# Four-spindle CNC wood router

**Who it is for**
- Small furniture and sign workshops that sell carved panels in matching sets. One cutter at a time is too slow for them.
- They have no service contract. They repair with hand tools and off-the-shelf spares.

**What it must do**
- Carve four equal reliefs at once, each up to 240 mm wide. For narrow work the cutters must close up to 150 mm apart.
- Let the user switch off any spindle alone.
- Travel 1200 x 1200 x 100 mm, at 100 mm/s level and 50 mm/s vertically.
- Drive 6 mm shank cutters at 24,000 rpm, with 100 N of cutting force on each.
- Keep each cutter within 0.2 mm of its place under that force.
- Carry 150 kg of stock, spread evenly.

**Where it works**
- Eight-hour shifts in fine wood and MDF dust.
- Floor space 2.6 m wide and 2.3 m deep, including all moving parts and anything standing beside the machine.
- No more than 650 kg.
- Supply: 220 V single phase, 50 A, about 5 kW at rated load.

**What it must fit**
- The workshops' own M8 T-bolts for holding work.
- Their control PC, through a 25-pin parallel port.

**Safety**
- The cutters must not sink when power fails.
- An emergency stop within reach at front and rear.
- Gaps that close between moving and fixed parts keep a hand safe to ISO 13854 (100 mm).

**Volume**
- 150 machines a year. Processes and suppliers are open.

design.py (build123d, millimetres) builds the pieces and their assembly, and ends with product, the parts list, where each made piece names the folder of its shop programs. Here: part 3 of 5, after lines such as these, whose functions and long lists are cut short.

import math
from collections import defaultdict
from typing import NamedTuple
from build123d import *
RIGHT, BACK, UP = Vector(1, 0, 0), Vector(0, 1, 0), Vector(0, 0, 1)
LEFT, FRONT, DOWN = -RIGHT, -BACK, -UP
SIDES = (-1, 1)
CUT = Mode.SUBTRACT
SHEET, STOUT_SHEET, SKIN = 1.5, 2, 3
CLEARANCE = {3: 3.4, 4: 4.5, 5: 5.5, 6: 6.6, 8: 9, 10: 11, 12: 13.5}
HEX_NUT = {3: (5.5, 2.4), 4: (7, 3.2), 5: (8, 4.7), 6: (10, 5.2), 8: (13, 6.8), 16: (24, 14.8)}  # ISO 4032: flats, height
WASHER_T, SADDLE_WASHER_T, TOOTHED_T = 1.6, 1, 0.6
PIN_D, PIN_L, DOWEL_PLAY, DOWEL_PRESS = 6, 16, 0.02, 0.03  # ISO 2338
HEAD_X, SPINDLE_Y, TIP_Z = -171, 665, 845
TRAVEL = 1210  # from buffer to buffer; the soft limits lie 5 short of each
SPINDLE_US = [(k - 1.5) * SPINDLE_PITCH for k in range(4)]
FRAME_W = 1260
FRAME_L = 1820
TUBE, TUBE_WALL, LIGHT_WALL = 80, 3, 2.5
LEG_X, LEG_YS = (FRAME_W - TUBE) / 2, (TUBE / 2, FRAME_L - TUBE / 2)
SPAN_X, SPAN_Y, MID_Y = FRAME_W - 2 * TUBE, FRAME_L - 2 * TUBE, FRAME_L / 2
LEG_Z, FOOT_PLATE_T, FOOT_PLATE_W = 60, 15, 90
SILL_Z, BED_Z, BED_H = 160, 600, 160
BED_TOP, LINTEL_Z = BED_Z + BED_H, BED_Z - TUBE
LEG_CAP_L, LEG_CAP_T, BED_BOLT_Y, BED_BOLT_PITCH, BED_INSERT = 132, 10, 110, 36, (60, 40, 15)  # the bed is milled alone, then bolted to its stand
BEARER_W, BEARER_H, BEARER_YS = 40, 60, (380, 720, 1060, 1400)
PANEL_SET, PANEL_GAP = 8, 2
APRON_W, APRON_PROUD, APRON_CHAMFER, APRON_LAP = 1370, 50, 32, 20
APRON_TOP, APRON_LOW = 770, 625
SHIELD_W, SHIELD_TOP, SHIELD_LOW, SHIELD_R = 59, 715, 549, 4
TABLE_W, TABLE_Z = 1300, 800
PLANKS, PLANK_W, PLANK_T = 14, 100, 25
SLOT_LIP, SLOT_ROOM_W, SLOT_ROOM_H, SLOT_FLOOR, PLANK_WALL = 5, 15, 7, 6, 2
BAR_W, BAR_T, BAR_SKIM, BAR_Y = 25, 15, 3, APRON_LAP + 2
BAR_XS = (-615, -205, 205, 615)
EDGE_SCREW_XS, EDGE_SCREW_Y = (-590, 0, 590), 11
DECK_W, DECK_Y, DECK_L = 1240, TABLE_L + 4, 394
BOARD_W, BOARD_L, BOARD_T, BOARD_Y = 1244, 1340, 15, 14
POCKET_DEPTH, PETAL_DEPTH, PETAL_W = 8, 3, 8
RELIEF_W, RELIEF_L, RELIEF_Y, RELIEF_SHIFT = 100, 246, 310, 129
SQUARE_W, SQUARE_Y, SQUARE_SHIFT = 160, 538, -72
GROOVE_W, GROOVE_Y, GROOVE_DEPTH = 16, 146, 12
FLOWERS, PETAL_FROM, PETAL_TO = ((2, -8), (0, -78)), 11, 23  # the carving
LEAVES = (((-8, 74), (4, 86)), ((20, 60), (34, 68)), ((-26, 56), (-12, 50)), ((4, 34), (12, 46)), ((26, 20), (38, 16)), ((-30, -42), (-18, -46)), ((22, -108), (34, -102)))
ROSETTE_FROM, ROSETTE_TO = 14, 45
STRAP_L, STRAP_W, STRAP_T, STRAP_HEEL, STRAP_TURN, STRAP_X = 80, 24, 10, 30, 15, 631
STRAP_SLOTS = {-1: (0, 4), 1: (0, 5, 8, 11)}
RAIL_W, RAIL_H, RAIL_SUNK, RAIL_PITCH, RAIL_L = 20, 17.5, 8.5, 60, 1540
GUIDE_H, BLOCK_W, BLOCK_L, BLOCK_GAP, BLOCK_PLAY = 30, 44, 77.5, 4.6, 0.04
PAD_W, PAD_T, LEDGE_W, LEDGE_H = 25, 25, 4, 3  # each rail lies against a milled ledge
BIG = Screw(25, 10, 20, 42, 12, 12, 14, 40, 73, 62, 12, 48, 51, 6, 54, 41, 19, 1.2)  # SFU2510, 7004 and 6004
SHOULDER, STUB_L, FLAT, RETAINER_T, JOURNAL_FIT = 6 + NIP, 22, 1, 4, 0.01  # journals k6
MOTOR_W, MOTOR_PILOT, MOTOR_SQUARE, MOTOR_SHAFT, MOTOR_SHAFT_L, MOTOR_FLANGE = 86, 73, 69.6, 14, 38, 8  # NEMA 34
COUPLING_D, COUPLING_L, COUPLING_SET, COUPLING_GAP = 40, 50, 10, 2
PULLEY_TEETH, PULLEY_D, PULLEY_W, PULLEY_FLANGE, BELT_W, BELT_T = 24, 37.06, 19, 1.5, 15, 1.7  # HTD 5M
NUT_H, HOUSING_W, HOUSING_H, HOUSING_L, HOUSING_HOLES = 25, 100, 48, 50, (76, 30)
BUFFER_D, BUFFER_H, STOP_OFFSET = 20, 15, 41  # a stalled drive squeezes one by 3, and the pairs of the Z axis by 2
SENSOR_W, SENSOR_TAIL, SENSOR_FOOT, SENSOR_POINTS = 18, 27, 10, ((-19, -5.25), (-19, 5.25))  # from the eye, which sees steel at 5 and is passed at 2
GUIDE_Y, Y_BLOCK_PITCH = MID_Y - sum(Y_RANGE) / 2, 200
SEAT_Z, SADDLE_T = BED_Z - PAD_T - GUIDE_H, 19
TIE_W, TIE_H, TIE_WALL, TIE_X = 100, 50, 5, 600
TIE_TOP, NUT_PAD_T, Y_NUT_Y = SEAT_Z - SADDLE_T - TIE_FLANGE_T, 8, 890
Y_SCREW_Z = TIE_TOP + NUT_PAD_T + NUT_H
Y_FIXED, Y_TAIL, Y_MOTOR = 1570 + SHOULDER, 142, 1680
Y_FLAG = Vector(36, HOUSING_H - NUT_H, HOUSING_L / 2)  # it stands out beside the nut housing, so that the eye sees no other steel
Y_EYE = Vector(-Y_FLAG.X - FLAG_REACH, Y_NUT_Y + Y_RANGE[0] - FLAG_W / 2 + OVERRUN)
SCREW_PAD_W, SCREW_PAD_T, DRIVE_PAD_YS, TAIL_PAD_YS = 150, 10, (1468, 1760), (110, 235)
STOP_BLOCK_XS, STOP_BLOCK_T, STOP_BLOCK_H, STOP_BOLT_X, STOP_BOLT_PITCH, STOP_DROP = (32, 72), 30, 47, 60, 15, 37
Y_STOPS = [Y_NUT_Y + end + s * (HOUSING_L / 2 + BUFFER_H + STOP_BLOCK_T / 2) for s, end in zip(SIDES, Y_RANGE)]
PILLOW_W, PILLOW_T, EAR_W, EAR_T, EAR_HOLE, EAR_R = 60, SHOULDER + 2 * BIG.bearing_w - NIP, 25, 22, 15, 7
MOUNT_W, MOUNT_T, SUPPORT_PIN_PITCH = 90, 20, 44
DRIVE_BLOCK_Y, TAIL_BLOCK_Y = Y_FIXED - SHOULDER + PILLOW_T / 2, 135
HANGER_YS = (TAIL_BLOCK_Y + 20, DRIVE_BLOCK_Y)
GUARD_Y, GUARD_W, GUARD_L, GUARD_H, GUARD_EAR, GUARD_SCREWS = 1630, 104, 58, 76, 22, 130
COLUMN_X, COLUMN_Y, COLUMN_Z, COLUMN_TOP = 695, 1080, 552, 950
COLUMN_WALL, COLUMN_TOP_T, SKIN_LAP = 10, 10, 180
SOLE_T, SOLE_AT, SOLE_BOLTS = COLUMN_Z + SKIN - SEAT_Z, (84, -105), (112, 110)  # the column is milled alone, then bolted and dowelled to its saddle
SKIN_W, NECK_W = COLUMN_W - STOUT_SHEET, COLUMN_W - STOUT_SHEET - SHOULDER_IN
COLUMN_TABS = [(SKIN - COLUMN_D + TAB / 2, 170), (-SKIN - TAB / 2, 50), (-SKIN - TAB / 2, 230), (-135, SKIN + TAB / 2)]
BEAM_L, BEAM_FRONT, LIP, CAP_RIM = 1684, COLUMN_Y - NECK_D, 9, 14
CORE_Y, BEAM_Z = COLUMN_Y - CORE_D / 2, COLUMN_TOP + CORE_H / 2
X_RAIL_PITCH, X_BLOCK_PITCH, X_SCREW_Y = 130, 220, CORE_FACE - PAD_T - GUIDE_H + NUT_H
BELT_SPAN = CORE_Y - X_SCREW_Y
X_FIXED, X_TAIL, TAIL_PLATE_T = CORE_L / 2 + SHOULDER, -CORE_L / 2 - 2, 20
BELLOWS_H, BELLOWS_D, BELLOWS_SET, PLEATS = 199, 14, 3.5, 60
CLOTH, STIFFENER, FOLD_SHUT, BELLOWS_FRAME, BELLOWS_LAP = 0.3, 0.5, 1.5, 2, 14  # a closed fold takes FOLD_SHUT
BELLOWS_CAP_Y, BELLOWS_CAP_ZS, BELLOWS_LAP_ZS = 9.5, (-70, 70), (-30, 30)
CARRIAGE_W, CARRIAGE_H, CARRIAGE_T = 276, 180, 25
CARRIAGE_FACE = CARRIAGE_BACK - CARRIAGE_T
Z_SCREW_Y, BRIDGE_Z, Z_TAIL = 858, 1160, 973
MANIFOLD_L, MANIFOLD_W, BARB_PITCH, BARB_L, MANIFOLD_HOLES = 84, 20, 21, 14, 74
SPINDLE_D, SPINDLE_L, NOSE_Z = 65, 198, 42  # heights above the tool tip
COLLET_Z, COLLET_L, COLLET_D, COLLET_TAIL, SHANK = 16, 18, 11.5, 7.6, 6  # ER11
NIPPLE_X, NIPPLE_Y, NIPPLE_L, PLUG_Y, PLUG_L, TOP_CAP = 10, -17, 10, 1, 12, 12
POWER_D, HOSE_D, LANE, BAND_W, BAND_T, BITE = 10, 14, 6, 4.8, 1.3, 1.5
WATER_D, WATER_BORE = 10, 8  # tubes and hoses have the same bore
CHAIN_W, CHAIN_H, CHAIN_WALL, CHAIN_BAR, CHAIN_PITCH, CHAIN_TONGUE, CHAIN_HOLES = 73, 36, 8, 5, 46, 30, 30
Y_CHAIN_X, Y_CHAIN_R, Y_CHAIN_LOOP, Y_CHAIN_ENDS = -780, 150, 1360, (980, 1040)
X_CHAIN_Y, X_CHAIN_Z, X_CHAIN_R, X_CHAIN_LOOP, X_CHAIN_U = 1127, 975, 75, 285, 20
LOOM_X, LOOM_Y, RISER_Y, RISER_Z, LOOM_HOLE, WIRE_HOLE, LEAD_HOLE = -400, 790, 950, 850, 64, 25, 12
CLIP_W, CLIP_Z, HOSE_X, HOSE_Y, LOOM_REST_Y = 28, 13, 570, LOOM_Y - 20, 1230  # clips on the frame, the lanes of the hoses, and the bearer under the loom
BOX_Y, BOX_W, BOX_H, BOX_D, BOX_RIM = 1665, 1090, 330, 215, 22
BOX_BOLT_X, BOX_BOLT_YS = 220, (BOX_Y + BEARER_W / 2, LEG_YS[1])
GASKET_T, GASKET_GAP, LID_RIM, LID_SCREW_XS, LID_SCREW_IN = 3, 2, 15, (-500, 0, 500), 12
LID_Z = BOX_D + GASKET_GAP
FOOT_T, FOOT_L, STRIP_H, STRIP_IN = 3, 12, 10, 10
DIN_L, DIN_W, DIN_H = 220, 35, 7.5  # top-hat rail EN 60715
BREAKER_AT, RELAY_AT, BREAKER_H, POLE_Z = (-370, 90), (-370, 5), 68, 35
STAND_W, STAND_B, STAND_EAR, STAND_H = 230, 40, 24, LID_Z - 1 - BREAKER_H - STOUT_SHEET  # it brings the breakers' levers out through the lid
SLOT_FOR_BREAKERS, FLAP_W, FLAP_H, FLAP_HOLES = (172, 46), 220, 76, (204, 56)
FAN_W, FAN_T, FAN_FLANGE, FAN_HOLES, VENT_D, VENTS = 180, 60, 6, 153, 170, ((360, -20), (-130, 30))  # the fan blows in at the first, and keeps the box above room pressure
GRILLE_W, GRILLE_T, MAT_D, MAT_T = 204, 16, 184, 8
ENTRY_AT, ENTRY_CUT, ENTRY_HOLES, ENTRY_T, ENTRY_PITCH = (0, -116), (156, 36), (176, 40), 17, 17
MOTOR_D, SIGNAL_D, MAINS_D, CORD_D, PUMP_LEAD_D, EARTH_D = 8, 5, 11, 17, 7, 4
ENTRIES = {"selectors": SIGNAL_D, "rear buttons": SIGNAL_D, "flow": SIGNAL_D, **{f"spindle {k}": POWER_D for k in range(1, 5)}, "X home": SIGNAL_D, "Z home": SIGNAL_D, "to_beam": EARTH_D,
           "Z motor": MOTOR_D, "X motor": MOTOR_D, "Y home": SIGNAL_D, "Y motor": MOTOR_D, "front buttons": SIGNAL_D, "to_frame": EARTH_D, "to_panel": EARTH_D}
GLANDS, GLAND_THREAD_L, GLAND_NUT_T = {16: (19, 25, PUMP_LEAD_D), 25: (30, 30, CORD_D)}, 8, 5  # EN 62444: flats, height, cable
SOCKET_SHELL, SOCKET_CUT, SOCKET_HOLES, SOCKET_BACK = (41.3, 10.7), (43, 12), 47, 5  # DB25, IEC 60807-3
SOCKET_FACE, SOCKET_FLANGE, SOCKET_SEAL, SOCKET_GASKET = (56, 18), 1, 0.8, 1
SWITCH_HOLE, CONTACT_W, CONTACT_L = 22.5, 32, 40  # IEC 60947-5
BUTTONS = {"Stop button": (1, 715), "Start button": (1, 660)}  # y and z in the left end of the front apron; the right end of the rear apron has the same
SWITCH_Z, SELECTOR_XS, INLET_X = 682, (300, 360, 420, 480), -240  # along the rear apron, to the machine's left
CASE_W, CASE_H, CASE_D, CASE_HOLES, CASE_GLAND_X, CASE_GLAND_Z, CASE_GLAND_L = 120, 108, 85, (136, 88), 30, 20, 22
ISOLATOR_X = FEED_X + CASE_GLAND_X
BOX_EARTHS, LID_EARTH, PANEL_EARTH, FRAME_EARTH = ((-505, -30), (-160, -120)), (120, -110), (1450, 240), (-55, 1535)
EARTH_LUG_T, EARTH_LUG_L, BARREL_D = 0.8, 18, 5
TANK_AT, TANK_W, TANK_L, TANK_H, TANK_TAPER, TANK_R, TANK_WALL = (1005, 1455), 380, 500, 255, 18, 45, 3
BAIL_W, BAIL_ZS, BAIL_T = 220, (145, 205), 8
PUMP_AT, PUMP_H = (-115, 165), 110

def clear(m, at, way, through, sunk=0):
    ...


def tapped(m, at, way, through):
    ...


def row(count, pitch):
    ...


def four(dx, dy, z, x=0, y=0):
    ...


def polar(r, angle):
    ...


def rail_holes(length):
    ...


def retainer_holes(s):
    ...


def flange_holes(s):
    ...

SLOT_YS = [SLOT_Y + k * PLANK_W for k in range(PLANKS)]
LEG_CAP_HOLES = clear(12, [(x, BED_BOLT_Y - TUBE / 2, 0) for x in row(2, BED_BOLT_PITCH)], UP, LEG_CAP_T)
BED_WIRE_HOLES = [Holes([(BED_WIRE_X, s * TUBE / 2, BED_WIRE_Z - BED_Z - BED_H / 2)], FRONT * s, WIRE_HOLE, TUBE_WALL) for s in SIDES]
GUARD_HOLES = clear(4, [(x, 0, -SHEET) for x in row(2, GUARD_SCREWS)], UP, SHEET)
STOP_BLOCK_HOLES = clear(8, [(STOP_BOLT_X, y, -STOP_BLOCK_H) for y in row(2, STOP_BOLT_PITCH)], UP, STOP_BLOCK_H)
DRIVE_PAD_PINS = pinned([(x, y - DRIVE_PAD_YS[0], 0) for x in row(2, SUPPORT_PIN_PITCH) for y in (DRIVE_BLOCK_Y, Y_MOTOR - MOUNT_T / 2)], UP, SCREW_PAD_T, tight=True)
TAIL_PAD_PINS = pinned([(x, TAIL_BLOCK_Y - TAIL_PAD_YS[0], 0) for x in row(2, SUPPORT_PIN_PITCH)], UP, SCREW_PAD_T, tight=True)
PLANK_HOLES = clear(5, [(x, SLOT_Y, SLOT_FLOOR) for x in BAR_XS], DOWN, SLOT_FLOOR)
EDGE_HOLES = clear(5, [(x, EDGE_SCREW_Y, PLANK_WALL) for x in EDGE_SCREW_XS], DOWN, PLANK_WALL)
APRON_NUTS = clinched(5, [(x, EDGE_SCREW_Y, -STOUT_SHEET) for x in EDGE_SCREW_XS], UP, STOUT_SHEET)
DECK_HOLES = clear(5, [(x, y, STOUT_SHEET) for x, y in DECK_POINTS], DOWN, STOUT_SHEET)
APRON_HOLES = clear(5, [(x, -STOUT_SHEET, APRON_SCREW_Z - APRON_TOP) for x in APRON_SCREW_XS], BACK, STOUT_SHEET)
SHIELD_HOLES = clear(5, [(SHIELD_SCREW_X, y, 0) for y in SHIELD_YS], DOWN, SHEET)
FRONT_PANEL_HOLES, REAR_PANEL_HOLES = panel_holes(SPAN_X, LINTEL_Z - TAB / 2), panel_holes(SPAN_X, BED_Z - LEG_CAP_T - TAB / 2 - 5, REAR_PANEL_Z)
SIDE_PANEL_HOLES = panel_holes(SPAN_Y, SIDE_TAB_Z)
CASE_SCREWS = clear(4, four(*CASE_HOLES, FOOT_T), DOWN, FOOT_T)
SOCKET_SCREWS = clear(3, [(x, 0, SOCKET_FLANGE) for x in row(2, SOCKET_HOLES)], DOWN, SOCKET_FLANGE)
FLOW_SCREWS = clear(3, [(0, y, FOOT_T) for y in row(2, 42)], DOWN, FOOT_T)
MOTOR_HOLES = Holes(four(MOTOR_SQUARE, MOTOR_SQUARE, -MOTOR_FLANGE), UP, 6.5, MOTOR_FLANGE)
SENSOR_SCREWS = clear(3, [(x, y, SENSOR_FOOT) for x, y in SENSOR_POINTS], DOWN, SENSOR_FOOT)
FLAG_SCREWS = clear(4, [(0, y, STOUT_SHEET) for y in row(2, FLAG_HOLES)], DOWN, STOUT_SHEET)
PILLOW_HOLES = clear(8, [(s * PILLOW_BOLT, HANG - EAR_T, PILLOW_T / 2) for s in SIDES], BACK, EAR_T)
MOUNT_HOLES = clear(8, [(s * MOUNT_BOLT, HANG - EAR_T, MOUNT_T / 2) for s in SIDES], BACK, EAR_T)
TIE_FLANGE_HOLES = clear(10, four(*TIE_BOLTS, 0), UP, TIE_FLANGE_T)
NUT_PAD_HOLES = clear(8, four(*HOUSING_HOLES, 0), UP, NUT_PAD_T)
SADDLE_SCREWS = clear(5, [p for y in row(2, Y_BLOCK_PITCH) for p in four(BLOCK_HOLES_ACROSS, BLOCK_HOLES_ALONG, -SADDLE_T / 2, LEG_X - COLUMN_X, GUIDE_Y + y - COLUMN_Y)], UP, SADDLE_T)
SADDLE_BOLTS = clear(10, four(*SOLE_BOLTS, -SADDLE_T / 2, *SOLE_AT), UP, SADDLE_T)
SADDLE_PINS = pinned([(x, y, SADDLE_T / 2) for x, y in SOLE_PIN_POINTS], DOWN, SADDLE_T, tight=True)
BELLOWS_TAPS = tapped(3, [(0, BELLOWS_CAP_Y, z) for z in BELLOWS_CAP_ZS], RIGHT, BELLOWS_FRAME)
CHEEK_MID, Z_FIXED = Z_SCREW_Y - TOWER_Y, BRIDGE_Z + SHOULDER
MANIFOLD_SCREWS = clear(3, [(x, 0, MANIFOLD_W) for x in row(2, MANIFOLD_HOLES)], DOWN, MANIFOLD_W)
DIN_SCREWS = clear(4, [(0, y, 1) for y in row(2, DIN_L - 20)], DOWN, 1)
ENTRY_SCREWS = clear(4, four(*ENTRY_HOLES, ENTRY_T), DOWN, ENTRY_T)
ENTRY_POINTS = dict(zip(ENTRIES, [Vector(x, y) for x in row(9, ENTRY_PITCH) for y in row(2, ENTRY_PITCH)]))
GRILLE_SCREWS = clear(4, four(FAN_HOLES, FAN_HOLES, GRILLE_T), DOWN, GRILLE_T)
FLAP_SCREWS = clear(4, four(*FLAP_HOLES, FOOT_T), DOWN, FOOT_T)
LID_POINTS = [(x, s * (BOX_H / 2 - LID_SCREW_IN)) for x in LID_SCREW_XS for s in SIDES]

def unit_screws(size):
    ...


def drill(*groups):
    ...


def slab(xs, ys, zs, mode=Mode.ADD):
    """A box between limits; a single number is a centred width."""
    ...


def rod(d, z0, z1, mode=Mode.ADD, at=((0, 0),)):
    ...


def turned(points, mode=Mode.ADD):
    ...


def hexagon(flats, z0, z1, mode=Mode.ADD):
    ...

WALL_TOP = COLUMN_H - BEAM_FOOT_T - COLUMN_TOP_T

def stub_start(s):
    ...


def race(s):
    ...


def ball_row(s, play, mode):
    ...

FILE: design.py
def make_outer_ring(s):
    bore, rim, out, w = race(s) / 2 + 0.03, s.seat / 2 - 2.5, s.seat / 2, s.bearing_w
    with BuildPart() as ring:
        turned([(bore, 0.3), (rim, 0.3), (rim, 0), (out, 0), (out, w), (rim, w), (rim, w - 0.3), (bore, w - 0.3)])
        ball_row(s, 0, Mode.ADD)
    return ring.part


def make_locknut(s):
    d, high = s.seat - 8, s.thread_l - 2
    with BuildPart() as nut:
        rod(d, 0, high)
        rod(s.journal, 0, high, CUT)
        with PolarLocations(d / 2, 4):
            slab(4, 4, (high / 2, high), CUT)
    return nut.part


def make_circlip(s):
    with BuildPart() as clip:
        rod(s.journal + 4.5, 0, s.clip_t)
        rod(s.groove, 0, s.clip_t, CUT)
        slab((0, s.journal), 3, (0, s.clip_t), CUT)
    return clip.part


COUPLING_TAPS = tapped(5, [(-COUPLING_D / 2, 0, z) for z in (COUPLING_SET, COUPLING_L - COUPLING_SET)], RIGHT, COUPLING_D / 2 - 3)
PULLEY_TAP = tapped(5, [(-PULLEY_D / 2, 0, PULLEY_W / 2)], RIGHT, PULLEY_D / 2 - 5)


def make_coupling(s):
    with BuildPart() as coupling:
        rod(COUPLING_D, 0, COUPLING_L)
        with PolarLocations(COUPLING_D / 2, 6):
            slab(2, 5, (COUPLING_L / 2 - 6, COUPLING_L / 2 + 6), CUT)  # the spider between the jaws
        rod(s.stub + 0.02, 0, COUPLING_L / 2, CUT)
        rod(MOTOR_SHAFT + 0.02, COUPLING_L / 2, COUPLING_L, CUT)
        drill(COUPLING_TAPS)
    return coupling.part


def make_pulley(flanged):
    with BuildPart() as pulley:
        with BuildSketch():
            Circle(PULLEY_D / 2)
            with PolarLocations(PULLEY_D / 2 - 0.6, PULLEY_TEETH):
                Circle(1.6, mode=CUT)
        extrude(amount=PULLEY_W)
        if flanged:
            for z in (0, PULLEY_W - PULLEY_FLANGE):
                rod(PULLEY_D + 6, z, z + PULLEY_FLANGE)
        rod(MOTOR_SHAFT + 0.02, 0, PULLEY_W, CUT)
        drill(PULLEY_TAP)
    return pulley.part


def make_timing_belt():
    with BuildPart() as belt:
        with BuildSketch(), Locations((0, BELT_SPAN / 2)):
            SlotCenterToCenter(BELT_SPAN, PULLEY_D + 2 * BELT_T, rotation=90)
            SlotCenterToCenter(BELT_SPAN, PULLEY_D + 0.04, rotation=90, mode=CUT)
        extrude(amount=BELT_W / 2, both=True)
    return belt.part


def make_stepper(length, brake=0):
    with BuildPart() as motor:
        with BuildSketch():
            RectangleRounded(MOTOR_W, MOTOR_W, 6)
        extrude(amount=-length)
        with GridLocations(MOTOR_W, MOTOR_W, 2, 2):
            slab(28, 28, (-length, -MOTOR_FLANGE), CUT)
        rod(MOTOR_PILOT - 0.04, 0, 1.6)
        if brake:
            rod(74, -length - brake, -length)
        slab(20, (0, MOTOR_W / 2 + 12), (10 - length, 36 - length))  # plug
        rod(MOTOR_SHAFT + 0.06, 5 - length, 2, CUT)
        rod(51, 16 - length - 0.05, -16 + 0.05, CUT)
        drill(MOTOR_HOLES)
    return motor.part


def make_stepper_rotor(length):
    with BuildPart() as rotor:
        rod(MOTOR_SHAFT, 6 - length, MOTOR_SHAFT_L)
        rod(50, 16 - length, -16)
        slab((-MOTOR_SHAFT, FLAT - MOTOR_SHAFT / 2), MOTOR_SHAFT, (MOTOR_SHAFT_L - 25, MOTOR_SHAFT_L), CUT)
    return rotor.part


def make_home_switch():
    with BuildPart() as switch:
        slab(SENSOR_W, SENSOR_W, (0, SENSOR_W))
        slab((-SENSOR_TAIL, 0), SENSOR_W, (0, SENSOR_FOOT))
        drill(SENSOR_SCREWS)
    return switch.part


SPINDLE_TOP = NOSE_Z + SPINDLE_L
TAPER_Z = COLLET_Z + 4


def hose_unions(d, z0, z1, at=((0, 0),)):
    """Cap nuts that squeeze a hose of this diameter onto a spigot."""
    rod(d + 4, z0, z1, at=at)
    rod(d, z1 - 8, z1, CUT, at)
    rod(WATER_BORE, z0, z1, at=at)
    rod(WATER_BORE - 2, z0, z1, CUT, at)


def make_spindle():
    r = SPINDLE_D / 2 - 0.01
    with BuildPart() as spindle:
        turned([(0, NOSE_Z), (r - 9, NOSE_Z), (r - 1, NOSE_Z + 10), (r - 1, NOSE_Z + 14), (r, NOSE_Z + 15),
                (r, SPINDLE_TOP - TOP_CAP - 0.6), (r - 0.6, SPINDLE_TOP - TOP_CAP), (r, SPINDLE_TOP - TOP_CAP + 0.6), (r, SPINDLE_TOP - 2), (r - 2, SPINDLE_TOP), (0, SPINDLE_TOP)])
        rod(6, NOSE_Z, NOSE_Z + 2, CUT, [polar(18, 45 + 90 * k) for k in range(4)])  # nose cap screws
        rod(18, SPINDLE_TOP, SPINDLE_TOP + PLUG_L, at=[(0, PLUG_Y)])  # four-pin plug
        hose_unions(HOSE_D, SPINDLE_TOP, SPINDLE_TOP + NIPPLE_L, [(s * NIPPLE_X, NIPPLE_Y) for s in SIDES])
        rod(15.06, NOSE_Z, SPINDLE_TOP - 19, CUT)
        rod(31, NOSE_Z + 49.95, SPINDLE_TOP - 59.95, CUT)
    return spindle.part


def collet_cone(mode):
    turned([(0, COLLET_Z), (4, COLLET_Z), (COLLET_D / 2, TAPER_Z - 1), (COLLET_D / 2, TAPER_Z), (COLLET_TAIL / 2, COLLET_Z + COLLET_L), (0, COLLET_Z + COLLET_L)], mode)


def make_spindle_shaft():
    with BuildPart() as shaft:
        rod(14, TAPER_Z + 2, NOSE_Z - 6)  # M14 x 0.75
        rod(15, NOSE_Z - 6, SPINDLE_TOP - 20)
        rod(30, NOSE_Z + 50, SPINDLE_TOP - 60)
        with GridLocations(15, 0, 2, 1):
            slab(2, 15, (NOSE_Z - 7, NOSE_Z - 1), CUT)  # flats for a 13 spanner
        collet_cone(CUT)
        rod(COLLET_TAIL, COLLET_Z, NOSE_Z + 10, CUT)
    return shaft.part


def make_collet():
    with BuildPart() as collet:
        collet_cone(Mode.ADD)
        rod(SHANK - 0.04, 0, NOSE_Z, CUT)  # drawn shut by its nut
        with PolarLocations(0, 2, angular_range=180):
            slab(COLLET_D + 1, 0.4, (COLLET_Z, COLLET_Z + COLLET_L - 3), CUT)
    return collet.part


def make_collet_nut():
    with BuildPart() as nut:
        hexagon(17, COLLET_Z, TAPER_Z + 2)
        rod(19, TAPER_Z + 2, COLLET_Z + 14)
        collet_cone(CUT)
        rod(14, TAPER_Z, COLLET_Z + 14, CUT)
    return nut.part


def make_cutter():
    with BuildPart() as cutter:
        turned([(0, 0), (0.2, 0), (SHANK / 2, 10), (SHANK / 2, 40), (0, 40)])
        slab(SHANK, (0.1, SHANK), (0, 12), CUT)  # ground to its middle, for the cutting edge
    return cutter.part


BELLOWS_LAP_Y = CARRIAGE_FACE - BEAM_FRONT - BELLOWS_SET


def bellows_holes(length):
    return clear(3, [(length + BELLOWS_LAP / 2, BELLOWS_LAP_Y - BELLOWS_FRAME, z) for z in BELLOWS_LAP_ZS], BACK, BELLOWS_FRAME)


def make_bellows(length):
    """From the end cap to the carriage. A stiffener in each fold stands on the lower cover, behind the lips of both covers."""
    half = (length - 2 * BELLOWS_FRAME) / (2 * PLEATS)
    crest = CLOTH * math.hypot(half, BELLOWS_D) / half
    front = [(BELLOWS_FRAME + k * half, (BELLOWS_D - crest) * (k % 2)) for k in range(2 * PLEATS + 1)]
    with BuildPart() as bellows:
        with BuildSketch():
            Polygon(*front, *[(x, y + crest) for x, y in reversed(front)], align=None)
            with Locations(*[(x, crest) for x, _ in front[2:-1:2]]):
                Rectangle(STIFFENER, BELLOWS_D - crest, align=(Align.CENTER, Align.MIN))
            with Locations((0, 0), (length - BELLOWS_FRAME, 0)):
                Rectangle(BELLOWS_FRAME, BELLOWS_D, align=Align.MIN)
        extrude(amount=BELLOWS_H / 2, both=True)
        slab((length - BELLOWS_FRAME, length), (BELLOWS_LAP_Y, 0), CARRIAGE_H)
        slab((length - BELLOWS_FRAME, length + BELLOWS_LAP), (BELLOWS_LAP_Y - BELLOWS_FRAME, BELLOWS_LAP_Y), CARRIAGE_H)
        drill(BELLOWS_TAPS, bellows_holes(length))
    return bellows.part


def chain_holes(r, run, side):
    return clear(5, [(-run - CHAIN_TONGUE / 2, y, side * (r + CHAIN_H / 2 - FOOT_T)) for y in row(2, CHAIN_HOLES)], UP * side, FOOT_T)


def make_drag_chain(r, runs, parting, keep):
    """The fixed or the moving part of a chain, about the middle of its loop."""
    bends = round(math.pi * r / CHAIN_PITCH)
    pins = [Location(polar(r, a), a + 90) for a in (180 * k / bends - 90 for k in range(bends + 1))]
    pins += [Location((-k * CHAIN_PITCH, s * r)) for s, run in zip(SIDES, runs) for k in range(1, int((run - 12) / CHAIN_PITCH) + 1)]
    with BuildPart() as chain:
        with BuildSketch(Plane.XZ):
            Circle(r + CHAIN_H / 2)
            Circle(r - CHAIN_H / 2, mode=CUT)
            Rectangle(2 * r, 4 * r, align=(Align.MAX, Align.CENTER), mode=CUT)
            for s, run in zip(SIDES, runs):
                with Locations((-run / 2, s * r)):
                    Rectangle(run, CHAIN_H)
            with Locations(*pins):
                Circle(6, mode=CUT)
                with GridLocations(0, CHAIN_H, 1, 2):
                    Rectangle(3, 16, mode=CUT)
        extrude(amount=CHAIN_W / 2, both=True)
        slab(TRAVEL, CHAIN_W - 2 * CHAIN_WALL, TRAVEL, CUT)
        with BuildSketch(Plane.XZ), Locations(*pins), GridLocations(0, CHAIN_H - CHAIN_BAR - 2, 1, 2):
            Rectangle(16, CHAIN_BAR)
        extrude(amount=CHAIN_W / 2 - 2, both=True)
        for s, run in zip(SIDES, runs):
            slab((-run - CHAIN_TONGUE, 2 - run), CHAIN_W, (s * (r + CHAIN_H / 2 - FOOT_T), s * (r + CHAIN_H / 2)))
            drill(chain_holes(r, run, s))
        split(bisect_by=Plane.XY.offset(parting * (r - CHAIN_H / 2 - 0.5)), keep=keep)
    return chain.part


def make_cable_tie(across, post=POWER_D + 1):
    """Drawn tight round lines that lie in pairs, a hose ahead of each cable, and round a post at their right."""
    l = 2 * LANE + (POWER_D + HOSE_D) / 2 - BITE
    with BuildSketch() as bundle:
        Rectangle(across - BITE, l)
        for end, d in ((0, POWER_D + 1), (-1, post)):
            fillet(bundle.vertices().group_by(Axis.X)[end], d / 2)
    with BuildPart() as tie:
        with BuildSketch(Plane((0, (POWER_D - HOSE_D) / 4, 0))):
            offset(bundle.sketch, BAND_T)
            with Locations((0, l / 2 + 2)):
                Rectangle(6, 4)
            add(bundle.sketch, mode=CUT)
        extrude(amount=BAND_W / 2, both=True)
    return tie.part


def make_cable_clip():
    with BuildPart() as clip:
        slab(CLIP_W, CLIP_W, (0, 1.5))
        with BuildSketch(Plane.YZ), Locations((0, CLIP_Z)):
            Circle(CLIP_Z - 0.5)
            Circle(CLIP_Z - 2, mode=CUT)
            Rectangle(4, CLIP_Z, align=(Align.CENTER, Align.MIN), mode=CUT)
        extrude(amount=5, both=True)
    return clip.part


def make_manifold():
    with BuildPart() as manifold:
        slab(MANIFOLD_L, MANIFOLD_W, (0, MANIFOLD_W))
        barbs = [(x, 0) for x in row(3, BARB_PITCH)]
        hose_unions(WATER_D, MANIFOLD_W, MANIFOLD_W + BARB_L, barbs[:1])
        hose_unions(HOSE_D, MANIFOLD_W, MANIFOLD_W + BARB_L, barbs[1:])
        rod(WATER_BORE - 2, MANIFOLD_W / 2, MANIFOLD_W, CUT, barbs)
        slab(2 * BARB_PITCH + 8, 8, (5, MANIFOLD_W - 5), CUT)
        drill(MANIFOLD_SCREWS)
    return manifold.part


def make_unit(size, fins=0, keypad=False):
    """A cased electrical unit on a foot plate, with a terminal strip at each end of its top."""
    w, l, h = size
    with BuildPart() as unit:
        slab(w, l + 2 * FOOT_L, (0, FOOT_T))
        slab(w, l, (0, h))
        with GridLocations(0, l - 2 * STRIP_IN, 1, 2):
            slab(w - 8, 12, (h, h + STRIP_H))
        if fins:
            with GridLocations(8, 0, int(w / 8) - 1, 1):
                slab(4, l, (10, 10 + fins), CUT)
        if keypad:
            slab(w - 25, 70, (h, h + 6))
        drill(unit_screws(size))
    return unit.part


def make_din_rail():
    with BuildPart() as rail:
        slab(27, DIN_L, (0, DIN_H))
        slab(DIN_W, DIN_L, (DIN_H - 1, DIN_H))
        slab(25, DIN_L, (1, DIN_H), CUT)
        drill(DIN_SCREWS)
    return rail.part


def make_module(size):
    """A device that clips on the top-hat rail, with terminals on its shoulders."""
    w, l, h = size
    with BuildPart() as module:
        slab(w, l, (DIN_H - 4, h))
        slab(w - 36, l, (h, h + 14))
        slab(DIN_W, l, (DIN_H - 1, DIN_H), CUT)
        slab(DIN_W - 3, l, (0, DIN_H), CUT)
    return module.part


def make_fan():
    with BuildPart() as fan:
        with BuildSketch():
            RectangleRounded(FAN_W, FAN_W, 8)
        extrude(amount=FAN_FLANGE)
        rod(VENT_D + 6, 0, FAN_T)
        rod(VENT_D, 0, FAN_T, CUT)
        rod(70, 10, FAN_T)
        with BuildSketch(Plane.XY.offset(FAN_T)):  # finger guard
            for r in range(VENT_D // 2 - 7, 36, -9):
                Circle(r)
                Circle(r - 2, mode=CUT)
            with PolarLocations(0, 2, 45, 180):
                Rectangle(VENT_D + 2, 5)
        extrude(amount=-3)
        drill(clear(4, four(FAN_HOLES, FAN_HOLES, 0), UP, FAN_FLANGE))
    return fan.part


def make_filter_grille():
    with BuildPart() as grille:
        with BuildSketch():
            RectangleRounded(GRILLE_W, GRILLE_W, 6)
        extrude(amount=GRILLE_T)
        rod(MAT_D, 0, MAT_T, CUT)
        with BuildSketch():
            with GridLocations(0, 11, 1, 15):
                Rectangle(GRILLE_W, 8)
            Circle(VENT_D / 2, mode=Mode.INTERSECT)
        extrude(amount=GRILLE_T, mode=CUT)
        drill(GRILLE_SCREWS)
    return grille.part


def make_lid_gasket():
    with BuildPart() as gasket:
        slab(BOX_W - 4 * STOUT_SHEET, BOX_H - 4 * STOUT_SHEET, (-GASKET_T, 0))
        slab(BOX_W - 2 * BOX_RIM, BOX_H - 2 * BOX_RIM, (-GASKET_T, 0), CUT)
        rod(CLEARANCE[5], -GASKET_T, 0, CUT, LID_POINTS)
    return gasket.part


def make_breaker_flap():
    w, h = SLOT_FOR_BREAKERS
    with BuildPart() as flap:
        slab(FLAP_W, FLAP_H, (0, FOOT_T))
        slab(w + 12, h + 12, (0, 26))
        slab(w + 6, h + 6, (0, 23), CUT)
        slab(30, (-h / 2 - 12, -h / 2 - 6), (22, 26))
        drill(FLAP_SCREWS)
    return flap.part


def make_cable_entry():
    with BuildPart() as entry:
        with BuildSketch():
            RectangleRounded(ENTRY_HOLES[0] + 16, ENTRY_HOLES[1] + 16, 6)
        extrude(amount=ENTRY_T)
        for name, d in ENTRIES.items():
            rod(d, 0, ENTRY_T, CUT, [(-ENTRY_POINTS[name].X, ENTRY_POINTS[name].Y)])
        drill(ENTRY_SCREWS)
    return entry.part


def make_gland(m):
    flats, high, bore = GLANDS[m]
    with BuildPart() as gland:
        rod(m, -GLAND_THREAD_L, high)
        hexagon(flats, 0, 4)
        hexagon(flats, 8, high - 6)
        rod(bore, -GLAND_THREAD_L, high, CUT)
    return gland.part


def make_gland_nut(m):
    with BuildPart() as nut:
        hexagon(GLANDS[m][0] + 2, 0, GLAND_NUT_T)
        rod(m, 0, GLAND_NUT_T, CUT)
    return nut.part


def make_switch_head(kind):
    with BuildPart() as head:
        rod(22, -14, 0)
        if kind == "stop":
            turned([(0, 0), (15, 0), (15, 10), (10, 10), (10, 18), (20, 20), (20, 27), (12, 32), (0, 33)])
        elif kind == "start":
            rod(29, 0, 10)
            rod(22, 10, 13)
        elif kind == "selector":
            rod(29, 0, 10)
            slab(7, 26, (10, 26))
        else:
            slab(64, 64, (0, 8))
            rod(50, 8, 18)
            slab(12, 50, (18, 34))
    return head.part


def make_contact_block():
    with BuildPart() as block:
        slab(CONTACT_W, CONTACT_W, (-CONTACT_L, 0))
        rod(22, -16, 0, CUT)
    return block.part


def closed_case(gland_xs):
    """A case for the face of a wall, with cable glands below."""
    slab(CASE_HOLES[0] + 14, CASE_H, (0, FOOT_T))
    slab(CASE_W, CASE_H, (0, CASE_D))
    with Locations(*[Plane((x, -CASE_H / 2, CASE_GLAND_Z), RIGHT, FRONT) for x in gland_xs]):
        rod(GLANDS[25][0], 0, CASE_GLAND_L)
        rod(CORD_D, 0, CASE_GLAND_L, CUT)
    drill(CASE_SCREWS)


def make_isolator():
    with BuildPart() as isolator:
        closed_case(row(2, 2 * CASE_GLAND_X))
        rod(22, CASE_D - 16, CASE_D, CUT)
    return isolator.part


def make_mains_inlet():
    with BuildPart() as inlet:
        closed_case([0])
        with Locations(Plane((CASE_W / 2, 0, CASE_D / 2 + FOOT_T), BACK, RIGHT)):  # IEC 60309, 63 A
            rod(69.5, 0, 75)
            rod(61.5, 8, 75, CUT)
            rod(8, 8, 68, at=[polar(18, 30 + 120 * k) for k in range(3)])
    return inlet.part


def make_pc_socket():
    with BuildPart() as socket:
        slab(*SOCKET_FACE, (0, SOCKET_FLANGE))
        slab(*SOCKET_SHELL, (-SOCKET_BACK, 0))
        slab(38.4, 7.9, (0, 7))
        drill(SOCKET_SCREWS)
        fillet([edge for edge in socket.edges().filter_by(Axis.Z) if edge.center().Z < 0], 3)
    return socket.part


def make_flange_gasket():
    with BuildPart() as gasket:
        slab(*SOCKET_FACE, (-SOCKET_GASKET, 0))
        slab(*SOCKET_CUT, (-SOCKET_GASKET, 0), CUT)
        rod(CLEARANCE[3], -SOCKET_GASKET, 0, CUT, [(x, 0) for x in row(2, SOCKET_HOLES)])
    return gasket.part


def make_jack_post():
    with BuildPart() as post:
        rod(3, -13, 0)
        hexagon(5, 0, 5)
        rod(2.8, 1, 5, CUT)  # 4-40 UNC, for the plug's screws
    return post.part


def make_flow_switch():
    with BuildPart() as switch:
        slab(20, 54, (0, FOOT_T))
        slab(50, 30, (0, 34))
        with Locations(*[Plane((0, 0, 18), BACK, RIGHT * s) for s in SIDES]):
            hose_unions(WATER_D, 0, 40)
        drill(FLOW_SCREWS)
    return switch.part


def make_coolant_tank():
    with BuildPart() as tank:
        for wall, mode in ((0, Mode.ADD), (TANK_WALL, CUT)):
            for z, less in ((wall, TANK_TAPER + wall), (TANK_H, wall)):
                with BuildSketch(Plane.XY.offset(z)):
                    RectangleRounded(TANK_W - 2 * less, TANK_L - 2 * less, TANK_R - less)
            loft(mode=mode)
        with GridLocations(0, TANK_L + 2, 1, 2):
            slab(200, 12, (TANK_H - 62, TANK_H - 52))  # grips
        low, high = BAIL_ZS
        for s in SIDES:
            with BuildSketch(Plane((0, s * (TANK_L / 2 + 6), high), RIGHT, FRONT)) as bail:
                Rectangle(BAIL_W, high - low, align=(Align.CENTER, Align.MAX))
                Rectangle(BAIL_W - 3 * BAIL_T, high - low - BAIL_T, align=(Align.CENTER, Align.MAX), mode=CUT)
                fillet(bail.vertices().sort_by(Axis.Y)[:4], 2 * BAIL_T)
            extrude(amount=BAIL_T / 2, both=True)
    return tank.part


def make_tank_lid():
    with BuildPart() as lid:
        with BuildSketch(Plane.XY.offset(-22)):
            RectangleRounded(TANK_W + 16, TANK_L + 16, TANK_R + 8)
        extrude(amount=22 + TANK_WALL)
        fillet(lid.edges().group_by(Axis.Z)[-1], 6)
        with BuildSketch():
            RectangleRounded(TANK_W + 4, TANK_L + 4, TANK_R + 2)
        extrude(amount=-22, mode=CUT)
        rod(50, 0, TANK_WALL, CUT, [PUMP_AT])
    return lid.part


def make_coolant_pump():
    with BuildPart() as pump:
        slab(80, 100, (0, PUMP_H - 20))
        fillet(pump.edges().filter_by(Axis.Z), 20)
        hose_unions(WATER_D, PUMP_H - 20, PUMP_H)
    return pump.part


RELIEF_PLACES = [(u + shift, RELIEF_Y - BOARD_Y) for u in SPINDLE_US for shift in (0, RELIEF_SHIFT)]
SQUARE_PLACES = [(u + SQUARE_SHIFT, SQUARE_Y - BOARD_Y) for u in SPINDLE_US]
GROOVE_PLACES = [(u, GROOVE_Y - BOARD_Y) for u in SPINDLE_US]
RELIEF_STROKES = [*LEAVES, *((polar(PETAL_FROM, 18 + 72 * k) + at, polar(PETAL_TO, 18 + 72 * k) + at) for at in FLOWERS for k in range(5))]
ROSETTE_STROKES = [(polar(ROSETTE_FROM, 45 * k), polar(ROSETTE_TO, 45 * k)) for k in range(8)]
CARVINGS = [(RELIEF_PLACES, RELIEF_W, RELIEF_L, POCKET_DEPTH, RELIEF_STROKES), (SQUARE_PLACES, SQUARE_W, SQUARE_W, POCKET_DEPTH, ROSETTE_STROKES),
            (GROOVE_PLACES, RELIEF_W, GROOVE_W, GROOVE_DEPTH, [])]


def make_sample_board():
    with BuildPart() as board:
        slab(BOARD_W, (0, BOARD_L), (0, BOARD_T))
        for places, w, l, depth, strokes in CARVINGS:
            with BuildSketch(Plane.XY.offset(BOARD_T)), Locations(*places):
                RectangleRounded(w, l, PETAL_W / 2 + 1)
            extrude(amount=-depth, mode=CUT)
            if strokes:
                with BuildSketch(Plane.XY.offset(BOARD_T - depth)), Locations(*places):
                    for a, b in strokes:
                        SlotCenterPoint((Vector(a) + Vector(b)) / 2, b, PETAL_W)
                extrude(amount=-PETAL_DEPTH, mode=CUT)
    return board.part


# ---------------------------------------------------------------- places, joins and order of assembly

AT, PLACE, BODIES, JOINS, LUGS = defaultdict(list), {}, defaultdict(list), [], {}


def on(origin, x=RIGHT, z=UP):
    return Location(Plane(origin, x, z))


def put(piece, body, *places):
    """Enters copies of a piece, and gives their names."""
    names = []
    for place in places:
        AT[piece].append(place)
        names.append(f"{piece}-{len(AT[piece])}")
        PLACE[names[-1]] = place
    BODIES[body] += names
    return names


def point(place, p=(0, 0, 0)):
    return (place * Pos(Vector(p))).position


def heading(place, way):
    return point(place, way) - point(place)


def listed(v):
    return [round(c, 3) + 0 for c in Vector(v)]


def step(copies, way=None, travel=60):
    return [{"put": copies} if way is None else {"put": copies, "from": listed(way), "travel": travel}]


def led(copies, *moves):
    return [{"put": copies, "path": [listed(m) for m in moves]}]


def group(name, steps, *moves):
    return [{"group": name, "steps": steps}] + led(["@" + name], *moves)


def join(these, those, how):
    JOINS.extend([a, b, how] for a in these for b in those)
    return these


def weld(these, those):
    return join(these, those, "weld")  # MIG


def in_holes(place, holes, deep, facing=-1):
    """A place in each hole, so deep under its mouth; it faces back out of the mouth, or (1) onward."""
    return [place * Location(Plane(Vector(p) + holes.way * deep, z_dir=holes.way * facing)) for p in holes.at]


def screws(copies, holes, piece, body, more=4, washer=None, under=0):
    """A screw in each of these holes of each copy, on a washer so thick if one is named."""
    steps = []
    for copy in copies:
        out = heading(PLACE[copy], -holes.way)
        if washer:
            steps += step(put(washer, body, *in_holes(PLACE[copy], holes, 0)), out, 20)
        steps += step(put(piece, body, *in_holes(PLACE[copy], holes, holes.sunk - under)), out, int(piece.split("x")[-1]) + holes.sunk + more)
    return steps


def bolt_through(copy, holes, m, length, grip=FOOT_T + SHEET):
    """Screws and nuts through a panel and the foot of a device."""
    nuts = put(f"Nut M{m}", "base", *in_holes(PLACE[copy[0]], holes, grip, 1))
    return screws(copy, holes, f"Button screw M{m}x{length}", "base") + step(nuts, heading(PLACE[copy[0]], holes.way), 40)


def rivet_nuts(place, holes, tubes, m=5, deep=None):
    """A rivet nut in the frame's tube behind each of these holes."""
    nuts = put(f"Rivet nut M{m}", "base", *in_holes(place, holes, holes.depth if deep is None else deep))
    for k, nut in enumerate(nuts):
        join([nut], [tubes[k % len(tubes)]], "crimp")
    return step(nuts, heading(place, -holes.way), 20)


def clinch_nuts(sheet, holes, m, body):
    nuts = put(f"Clinch nut M{m}", body, *in_holes(PLACE[sheet[0]], holes, 0))
    return step(join(nuts, sheet, "press"), heading(PLACE[sheet[0]], -holes.way), 100)


def earth_point(body, place, closer, **leads):
    """A toothed washer that bites through the coat, a lug for each lead, turned so far, and the nut or screw on top."""
    stack = put("Toothed washer", body, place)
    for k, (lead, turn) in enumerate(leads.items()):
        LUGS[lead] = body, place * Pos(0, 0, TOOTHED_T + k * EARTH_LUG_T) * Rot(0, 0, turn)
        stack += put("Earth lug", *LUGS[lead])
    stack += put(closer, body, place * Pos(0, 0, TOOTHED_T + len(leads) * EARTH_LUG_T))
    return [move for copy in stack for move in step([copy], heading(place, UP), 25)]


def fit(piece, body, place, way, holes, screw, travel=60):
    """Puts a piece on, and screws it down."""
    copy = put(piece, body, place)
    return step(copy, way, travel) + screws(copy, holes, screw, body)


def dowels(copies, holes, body):
    """A dowel pressed half way into each of these holes of each copy."""
    steps = []
    for copy in copies:
        pins = put("Small dowel", body, *in_holes(PLACE[copy], holes, PIN_L / 2))
        steps += step(join(pins, [copy], "press"), heading(PLACE[copy], -holes.way), 20)
    return steps


def handed(holes, side, plane=Plane.XY):
    return holes if side > 0 else holes.mirrored(plane)


def grommet(piece, body, place):
    return step(put(piece, body, place), heading(place, UP), 12)


def through_wall(outer, inner, place, behind=0):
    """A threaded part goes through a hole in stout sheet, and the other is screwed on from behind."""
    return step(put(outer, "base", place), heading(place, UP), 20) + step(put(inner, "base", place * Pos(0, 0, -STOUT_SHEET - behind)), heading(place, DOWN), 20)


def buffer(body, at, way):
    return step(put("Buffer", body, Location(Plane(at, z_dir=way))), way, 17)


def home_switch(body, place):
    return fit("Home switch", body, place, heading(place, UP), SENSOR_SCREWS, "Cap screw M3x16", 25)


def home_flag(body, housing, at):
    place = PLACE[housing] * on(at, LEFT, BACK)
    return fit("Home flag", body, place, heading(place, UP), FLAG_SCREWS, "Button screw M4x10", 25)


def sized(s, piece):
    return piece if s is BIG else "Z " + piece.lower()


def screw_with_nut(s, axis, frame, nut_place, carried):
    nut = put(sized(s, "Ball nut"), carried, nut_place)
    return (step(put(f"{axis} ball screw", f"{axis} screw", frame) + nut)
            + step(put(sized(s, "Nut housing"), carried, nut_place), heading(nut_place, UP), TRAVEL)
            + screws(nut, flange_holes(s), "Cap screw M6x25" if s is BIG else "Button screw M5x20", carried))


def fixed_end(s, axis, frame, body):
    out, steps = heading(frame, UP), []
    for z in (0, s.bearing_w):
        inner = join(put(sized(s, "Thrust bearing inner"), f"{axis} screw", frame * Pos(0, 0, z)), [f"{axis} ball screw-1"], "press")
        steps += step(inner + put(sized(s, "Thrust bearing outer"), body, frame * Pos(0, 0, z)), out, 70)
    face = frame * Pos(0, 0, 2 * s.bearing_w)
    return steps + fit(sized(s, "Retainer"), body, face, out, retainer_holes(s), "Cap screw M4x12") + step(put(sized(s, "Locknut"), f"{axis} screw", face), out)


def floating_end(s, axis, frame, length, body):
    place, out = frame * Pos(0, 0, -length - s.bearing_w), heading(frame, DOWN)
    inner = join(put(sized(s, "Tail bearing inner"), f"{axis} screw", place), [f"{axis} ball screw-1"], "press")
    return (step(inner + put(sized(s, "Tail bearing outer"), body, place), out, 35)
            + step(join(put(sized(s, "Circlip"), f"{axis} screw", place * Pos(0, 0, -s.clip_t)), [f"{axis} ball screw-1"], "snap"), out, 25))


def set_screw(body, place, z, shaft):
    """It bears on the shaft's flat, and goes in with threadlocker, as do the screws of guides, nuts and motors."""
    return step(put("Set screw", body, place * on((FLAT - shaft / 2 - 10, 0, z), BACK, LEFT)), heading(place, LEFT), 20)


def coupling(s, axis, frame):
    place = frame * Pos(0, 0, stub_start(s) + COUPLING_GAP)
    return step(put(sized(s, "Coupling"), f"{axis} screw", place), heading(frame, UP), 30) + set_screw(f"{axis} screw", place, COUPLING_SET, s.stub)


def stepper(piece, body, rotor, place, travel, turn=0):
    case = put(piece, body, place)
    return step(case + put(piece + " rotor", rotor, place * Rot(0, 0, turn)), heading(place, DOWN), travel) + screws(case, MOTOR_HOLES, "Cap screw M5x16", body)


Y_FRAME, X_FRAME, Z_FRAME = on((0, Y_FIXED, Y_SCREW_Z), LEFT, BACK), on((X_FIXED, X_SCREW_Y, BEAM_Z), DOWN, RIGHT), Pos(HEAD_X, Z_SCREW_Y, Z_FIXED)
FRONT_PANEL, REAR_PANEL = on((0, PANEL_SET, SILL_Z), RIGHT, FRONT), on((0, FRAME_L - PANEL_SET, SILL_Z), LEFT, BACK)
SIDE_PANEL = {s: on((s * (FRAME_W / 2 - PANEL_SET), MID_Y, SILL_Z), BACK * s, RIGHT * s) for s in SIDES}
FRONT_APRON, REAR_APRON = Pos(0, 0, APRON_TOP), on((0, FRAME_L, APRON_TOP), LEFT)
BOX = on((0, BOX_Y, SILL_Z + BOX_H / 2), LEFT, BACK)
BOX_WALL, LID = BOX * Pos(0, 0, STOUT_SHEET), BOX * Pos(0, 0, LID_Z)
DIN_RAILS = [BOX_WALL * Pos(*at, z) * Rot(0, 0, -90) for at, z in ((BREAKER_AT, STAND_H), (RELAY_AT, 0))]
BELLOWS_END = BEAM_L / 2 - SHEET
BELLOWS_LS = [BELLOWS_END - CARRIAGE_W / 2 - s * HEAD_X for s in SIDES]
Y_RUNS, X_RUNS = [Y_CHAIN_LOOP - y for y in Y_CHAIN_ENDS], [X_CHAIN_LOOP - X_CHAIN_U, X_CHAIN_LOOP - X_CHAIN_U - HEAD_X]

def weld_bed():
    """The bed is a flat frame with no legs: its pads and bars stand proud, and are milled from below and from above."""
    bed_z = BED_Z + BED_H / 2
    sides = put("Bed side", "base", *[on((s * LEG_X, MID_Y, bed_z), BACK * s) for s in SIDES])
    ends = weld(put("Bed end", "base", Pos(0, LEG_YS[0], bed_z), on((0, LEG_YS[1], bed_z), LEFT)), sides)
    steps = step(ends[:1])
    for s, hand, side in zip(SIDES, ("left", "right"), sides):
        parts = step([side])
        for y, way in ((BED_BOLT_Y, FRONT), (FRAME_L - BED_BOLT_Y, BACK)):
            parts += step(weld(put("Bed insert", "base", Pos(s * LEG_X, y, BED_Z + TUBE_WALL)), [side]), way, 140)
        steps += group(f"{hand} bed side", parts, UP * 200)
    bearers = weld(put("Cross bearer", "base", *[Pos(0, y, BED_TOP - BEARER_H / 2) for y in BEARER_YS]), sides)
    hangers = weld(put("Cross bearer", "base", *[Pos(0, y, BED_Z + BEARER_H / 2) for y in HANGER_YS]), sides)
    bars = put("Table bar", "base", *[Pos(x, BAR_Y, BED_TOP) for x in BAR_XS])
    weld(bars[1:3], bearers + ends[:1])
    steps += step(ends[1:], UP, 200) + step(bearers, UP, 100) + step(hangers, DOWN, 100) + step(bars, UP)
    steps += step(weld(put("Tail pad", "base", Pos(0, TAIL_PAD_YS[0], BED_Z - SCREW_PAD_T)), hangers[:1])
                  + weld(put("Drive pad", "base", Pos(0, DRIVE_PAD_YS[0], BED_Z - SCREW_PAD_T)), hangers[1:] + ends[1:]), DOWN)
    for s, side, bar in zip(SIDES, sides, bars[::3]):
        weld([bar], [side])
        steps += step(weld(put("Rail pad", "base", on((s * LEG_X, MID_Y, BED_Z), BACK * s, DOWN)), [side]), DOWN)
        steps += step(weld(put("Shield bar", "base", on((s * FRAME_W / 2, MID_Y, SHIELD_TOP - SHEET), RIGHT * s)), [side]), RIGHT * s)
    return steps


def fit_y_axis():
    steps, pads = [], BED_Z - SCREW_PAD_T
    for s in SIDES:
        rail = lambda y: on((s * LEG_X, y, BED_Z - PAD_T), FRONT, DOWN)
        steps += fit("Guide rail", "base", rail(MID_Y), DOWN, rail_holes(RAIL_L), "Cap screw M5x16")
        for y in row(2, Y_BLOCK_PITCH):
            steps += led(put("Guide block", "gantry", rail(GUIDE_Y + y)), BACK * (MID_Y + (RAIL_L + BLOCK_L) / 2 + 3 - GUIDE_Y - y), DOWN * 60)
    steps += home_switch("base", on(Y_EYE + UP * pads, BACK, DOWN))
    steps += earth_point("base", on((*FRAME_EARTH, pads), LEFT, DOWN), "Button screw M5x10", frame=0)
    steps += dowels(["Drive pad-1"], DRIVE_PAD_PINS, "base") + dowels(["Tail pad-1"], TAIL_PAD_PINS, "base")
    unit = screw_with_nut(BIG, "Y", Y_FRAME, Y_FRAME * Pos(0, 0, Y_NUT_Y - HOUSING_L / 2 - Y_FIXED), "gantry") + home_flag("gantry", "Nut housing-1", Y_FLAG)
    blocks = put("Bearing block", "base", Y_FRAME * Pos(0, 0, -SHOULDER), on((0, TAIL_BLOCK_Y + PILLOW_T / 2, Y_SCREW_Z), RIGHT, FRONT))
    unit += step(blocks[:1], BACK, 80) + fixed_end(BIG, "Y", Y_FRAME, "base") + coupling(BIG, "Y", Y_FRAME)
    unit += step(blocks[1:], FRONT) + floating_end(BIG, "Y", Y_FRAME, Y_FIXED - Y_TAIL, "base")
    steps += group("Y screw", unit, DOWN * 150) + screws(blocks, PILLOW_HOLES, "Cap screw M8x30", "base", 120)
    for y, way in zip(Y_STOPS, (BACK, FRONT)):
        steps += fit("Stop block", "base", Pos(0, y, pads), DOWN, STOP_BLOCK_HOLES, "Cap screw M8x55", 100)
        steps += buffer("base", Vector(STOP_OFFSET, y, pads - STOP_DROP) + way * STOP_BLOCK_T / 2, way)
    mount = put("Motor mount", "base", Y_FRAME * Pos(0, 0, Y_MOTOR - MOUNT_T - Y_FIXED))
    steps += led(mount, DOWN * 10, BACK * 30, DOWN * 100) + screws(mount, MOUNT_HOLES, "Cap screw M8x30", "base")
    steps += stepper("Stepper", "base", "Y screw", Y_FRAME * Pos(0, 0, Y_MOTOR - Y_FIXED) * Rot(180, 0, 0) * Rot(0, 0, -90), 200, 90)
    steps += set_screw("Y screw", PLACE["Coupling-1"], COUPLING_L - COUPLING_SET, MOTOR_SHAFT)
    return steps + fit("Coupling guard", "base", Pos(0, GUARD_Y, pads), DOWN, GUARD_HOLES, "Button screw M4x8", 120)


def bolt_on_stand():
    sill_z = SILL_Z - TUBE / 2
    legs = put("Leg", "base", *[on((s * LEG_X, y, LEG_Z), x) for s in SIDES for y, x in zip(LEG_YS, (RIGHT, LEFT))])
    sills = [weld(put("Side rail", "base", on((s * LEG_X, MID_Y, sill_z), BACK)), pair)[0] for s, pair in zip(SIDES, (legs[:2], legs[2:]))]
    rails = [weld(put("End rail", "base", Pos(0, LEG_YS[k], z)), legs[k::2])[0] for k, z in ((0, LINTEL_Z + TUBE / 2), (0, sill_z), (1, sill_z))]
    caps, plates = ([weld(put(piece, "base", PLACE[leg] * Pos(0, 0, z)), [leg])[0] for leg in legs] for piece, z in (("Leg cap", BED_Z - LEG_CAP_T - LEG_Z), ("Foot plate", -FOOT_PLATE_T)))
    bearers = put("Box bearer", "base", Pos(0, BOX_BOLT_YS[0], SILL_Z - BEARER_H / 2)) + put("Cross bearer", "base", *[Pos(0, y, SILL_Z - BEARER_H / 2) for y in (HOSE_Y, LOOM_REST_Y)])
    parts = step(sills[:1]) + step(legs[:2], LEFT, 120) + step(rails, RIGHT) + step(legs[2:], RIGHT) + step(sills[1:], RIGHT, 120)
    parts += step(caps, UP) + step(plates, DOWN) + step(weld(bearers, sills), UP, 100)
    for panel, holes in ((FRONT_PANEL, FRONT_PANEL_HOLES), (REAR_PANEL, REAR_PANEL_HOLES), *((p, SIDE_PANEL_HOLES) for p in SIDE_PANEL.values())):
        tabs = put("Tab", "base", *[panel * Pos(x, y) for x, y, _ in holes.at])
        for tab in tabs:
            weld([tab], [min(legs, key=lambda leg: (point(PLACE[leg]) - point(PLACE[tab])).length)])
        parts += step(tabs, heading(panel, UP), 30)
    for k, leg in enumerate(legs, 1):
        x, y, _ = point(PLACE[leg])
        locknut = put("Nut M16", "base", Pos(x, y, LEG_Z - FOOT_PLATE_T - HEX_NUT[16][1]))
        parts += group(f"foot {k}", step(put("Levelling foot", "base", Pos(x, y, 0))) + step(locknut, UP, 80), DOWN * 70)
    return group("stand", parts, DOWN * 200) + screws(caps, LEG_CAP_HOLES, "Cap screw M12x30", "base")  # the bolted faces are left bare, and earth the stand


def on_apron(x):
    """A place on the rear apron's face."""
    return REAR_APRON * on((x, -APRON_PROUD, SWITCH_Z - APRON_TOP), RIGHT, FRONT)


def fit_aprons():
    steps = []
    for piece, tube, place in (("Apron", "Bed end-1", FRONT_APRON), ("Rear apron", "Bed end-2", REAR_APRON)):
        sheet = put(piece, "base", place)
        parts = step(sheet) + (clinch_nuts(sheet, APRON_NUTS, 5, "base") if place is FRONT_APRON else [])
        for s, end in zip(SIDES, ("Button plate", "Apron end")):
            parts += step(weld(put(end, "base", place * on((s * (APRON_W - STOUT_SHEET) / 2, 0, 0), BACK, RIGHT)), sheet), heading(place, RIGHT * s))
        for button, (y, z) in BUTTONS.items():
            parts += through_wall(button, "Contact block", place * on((-APRON_W / 2, y, z - APRON_TOP), BACK, LEFT))
        if place is REAR_APRON:
            for x in SELECTOR_XS:
                parts += through_wall("Spindle switch", "Contact block", on_apron(x))
            for case, x in (("Isolator", ISOLATOR_X), ("Mains inlet", INLET_X)):
                device = put(case, "base", on_apron(x))
                parts += step(device, BACK) + bolt_through(device, CASE_SCREWS, 4, 10, FOOT_T + STOUT_SHEET)
            parts += step(put("Isolator handle", "base", on_apron(ISOLATOR_X) * Pos(0, 0, CASE_D)), BACK)
        for hole in BED_WIRE_HOLES:
            steps += grommet("Bed grommet", "base", *in_holes(PLACE[tube], hole, TUBE_WALL))
        steps += rivet_nuts(place, APRON_HOLES, [tube]) + group(piece.lower(), parts, heading(place, FRONT) * 80) + screws(sheet, APRON_HOLES, "Button screw M5x12", "base")
    return steps


def lay_table():
    steps = []
    for s in SIDES:
        steps += fit("Rail shield", "base", on((s * FRAME_W / 2, MID_Y, SHIELD_TOP), RIGHT * s), RIGHT * s, SHIELD_HOLES, "Button screw M5x8", 80)
    steps += fit_aprons() + step(put("Spacer", "base", *[Pos(x, EDGE_SCREW_Y, APRON_TOP) for x in EDGE_SCREW_XS]), UP, 20)
    for k in range(PLANKS):
        plank = put("Plank" if k else "Front plank", "base", Pos(0, k * PLANK_W, TABLE_Z - PLANK_T))
        steps += led(plank, BACK * 5, UP * 60) + screws(plank, PLANK_HOLES, "Cap screw M5x16", "base")
    steps += screws(["Front plank-1"], EDGE_HOLES, "Cap screw M5x12", "base", PLANK_T)
    for s, slots in STRAP_SLOTS.items():
        steps += step(put("T bolt", "base", *[Pos(s * STRAP_X, SLOT_YS[k], TABLE_Z - SLOT_LIP) for k in slots]), RIGHT * s, 60)
    deck = Pos(0, DECK_Y, BED_TOP)
    return steps + rivet_nuts(deck, DECK_HOLES, [f"Bed side-{k}" for k in (1, 1, 2, 2)]) + fit("Rear deck", "base", deck, UP, DECK_HOLES, "Button screw M5x12")


def column_plate(side, z):
    """The flat plates of a column are turned over for the left side."""
    return on((side * COLUMN_X, COLUMN_Y, z), RIGHT * side, UP * side)


def raise_columns():
    steps = []
    for s, hand in zip(SIDES, ("Left", "Right")):
        corner = Pos(s * COLUMN_X, COLUMN_Y, COLUMN_Z)
        saddle = put("Saddle", "gantry", column_plate(s, SEAT_Z - SADDLE_T / 2))
        steps += step(saddle, DOWN) + screws(saddle, handed(SADDLE_SCREWS, s), "Cap screw M5x25", "gantry", washer="Saddle washer", under=SADDLE_WASHER_T)
        steps += dowels(saddle, handed(SADDLE_PINS, s), "gantry")
        sole = put("Column sole", "gantry", column_plate(s, SEAT_Z + SOLE_T / 2))
        wall = weld(put("Column wall", "gantry", corner * on((s * COLUMN_WALL / 2, 0, 0), BACK, RIGHT)), sole)
        top = weld(put("Column top", "gantry", column_plate(s, COLUMN_Z + WALL_TOP + COLUMN_TOP_T / 2) * Pos(0, 0, -COLUMN_TOP_T / 2)), wall)
        back = weld(put("Column back", "gantry", corner * on((0, -SKIN / 2, 0), RIGHT * s, FRONT * s)), sole + wall + top)
        skin = weld(put(f"{hand} column skin", "gantry", corner), sole + wall + top)
        liner = weld(put(f"{hand} column liner", "gantry", corner), wall + top + back)
        tabs = put("Column tab", "gantry", *[corner * on((s * SKIN_W, y, z), BACK, RIGHT * s) for y, z in COLUMN_TABS])
        for tab, host in zip(tabs, (skin, back, back, sole)):
            weld([tab], host)  # from inside, so that the cover lies flat
        parts = step(sole) + step(wall, UP) + step(top, UP) + step(back, BACK) + step(skin, FRONT, 150) + step(liner, LEFT * s) + step(tabs, RIGHT * s)
        steps += group(f"{hand} column", parts, UP * 60) + screws(saddle, handed(SADDLE_BOLTS, s), "Cap screw M10x30", "gantry")
        steps += grommet("Column grommet", "gantry", on((-s * Y_CHAIN_X, COLUMN_Y - SKIN, RISER_Z), RIGHT, BACK))
    tube = put("Tie tube", "gantry", Pos(0, GUIDE_Y, TIE_TOP - TIE_H / 2))
    flanges = weld(put("Tie flange", "gantry", *[Pos(s * TIE_X, GUIDE_Y, TIE_TOP) for s in SIDES]), tube)
    pad = weld(put("Nut pad", "gantry", Pos(0, Y_NUT_Y, TIE_TOP)), tube)
    steps += group("tie beam", step(tube) + step(flanges + pad, UP), DOWN * 40, RIGHT * 1600)
    return steps + screws(flanges, TIE_FLANGE_HOLES, "Cap screw M10x30", "gantry") + screws(pad, NUT_PAD_HOLES, "Cap screw M8x25", "gantry")
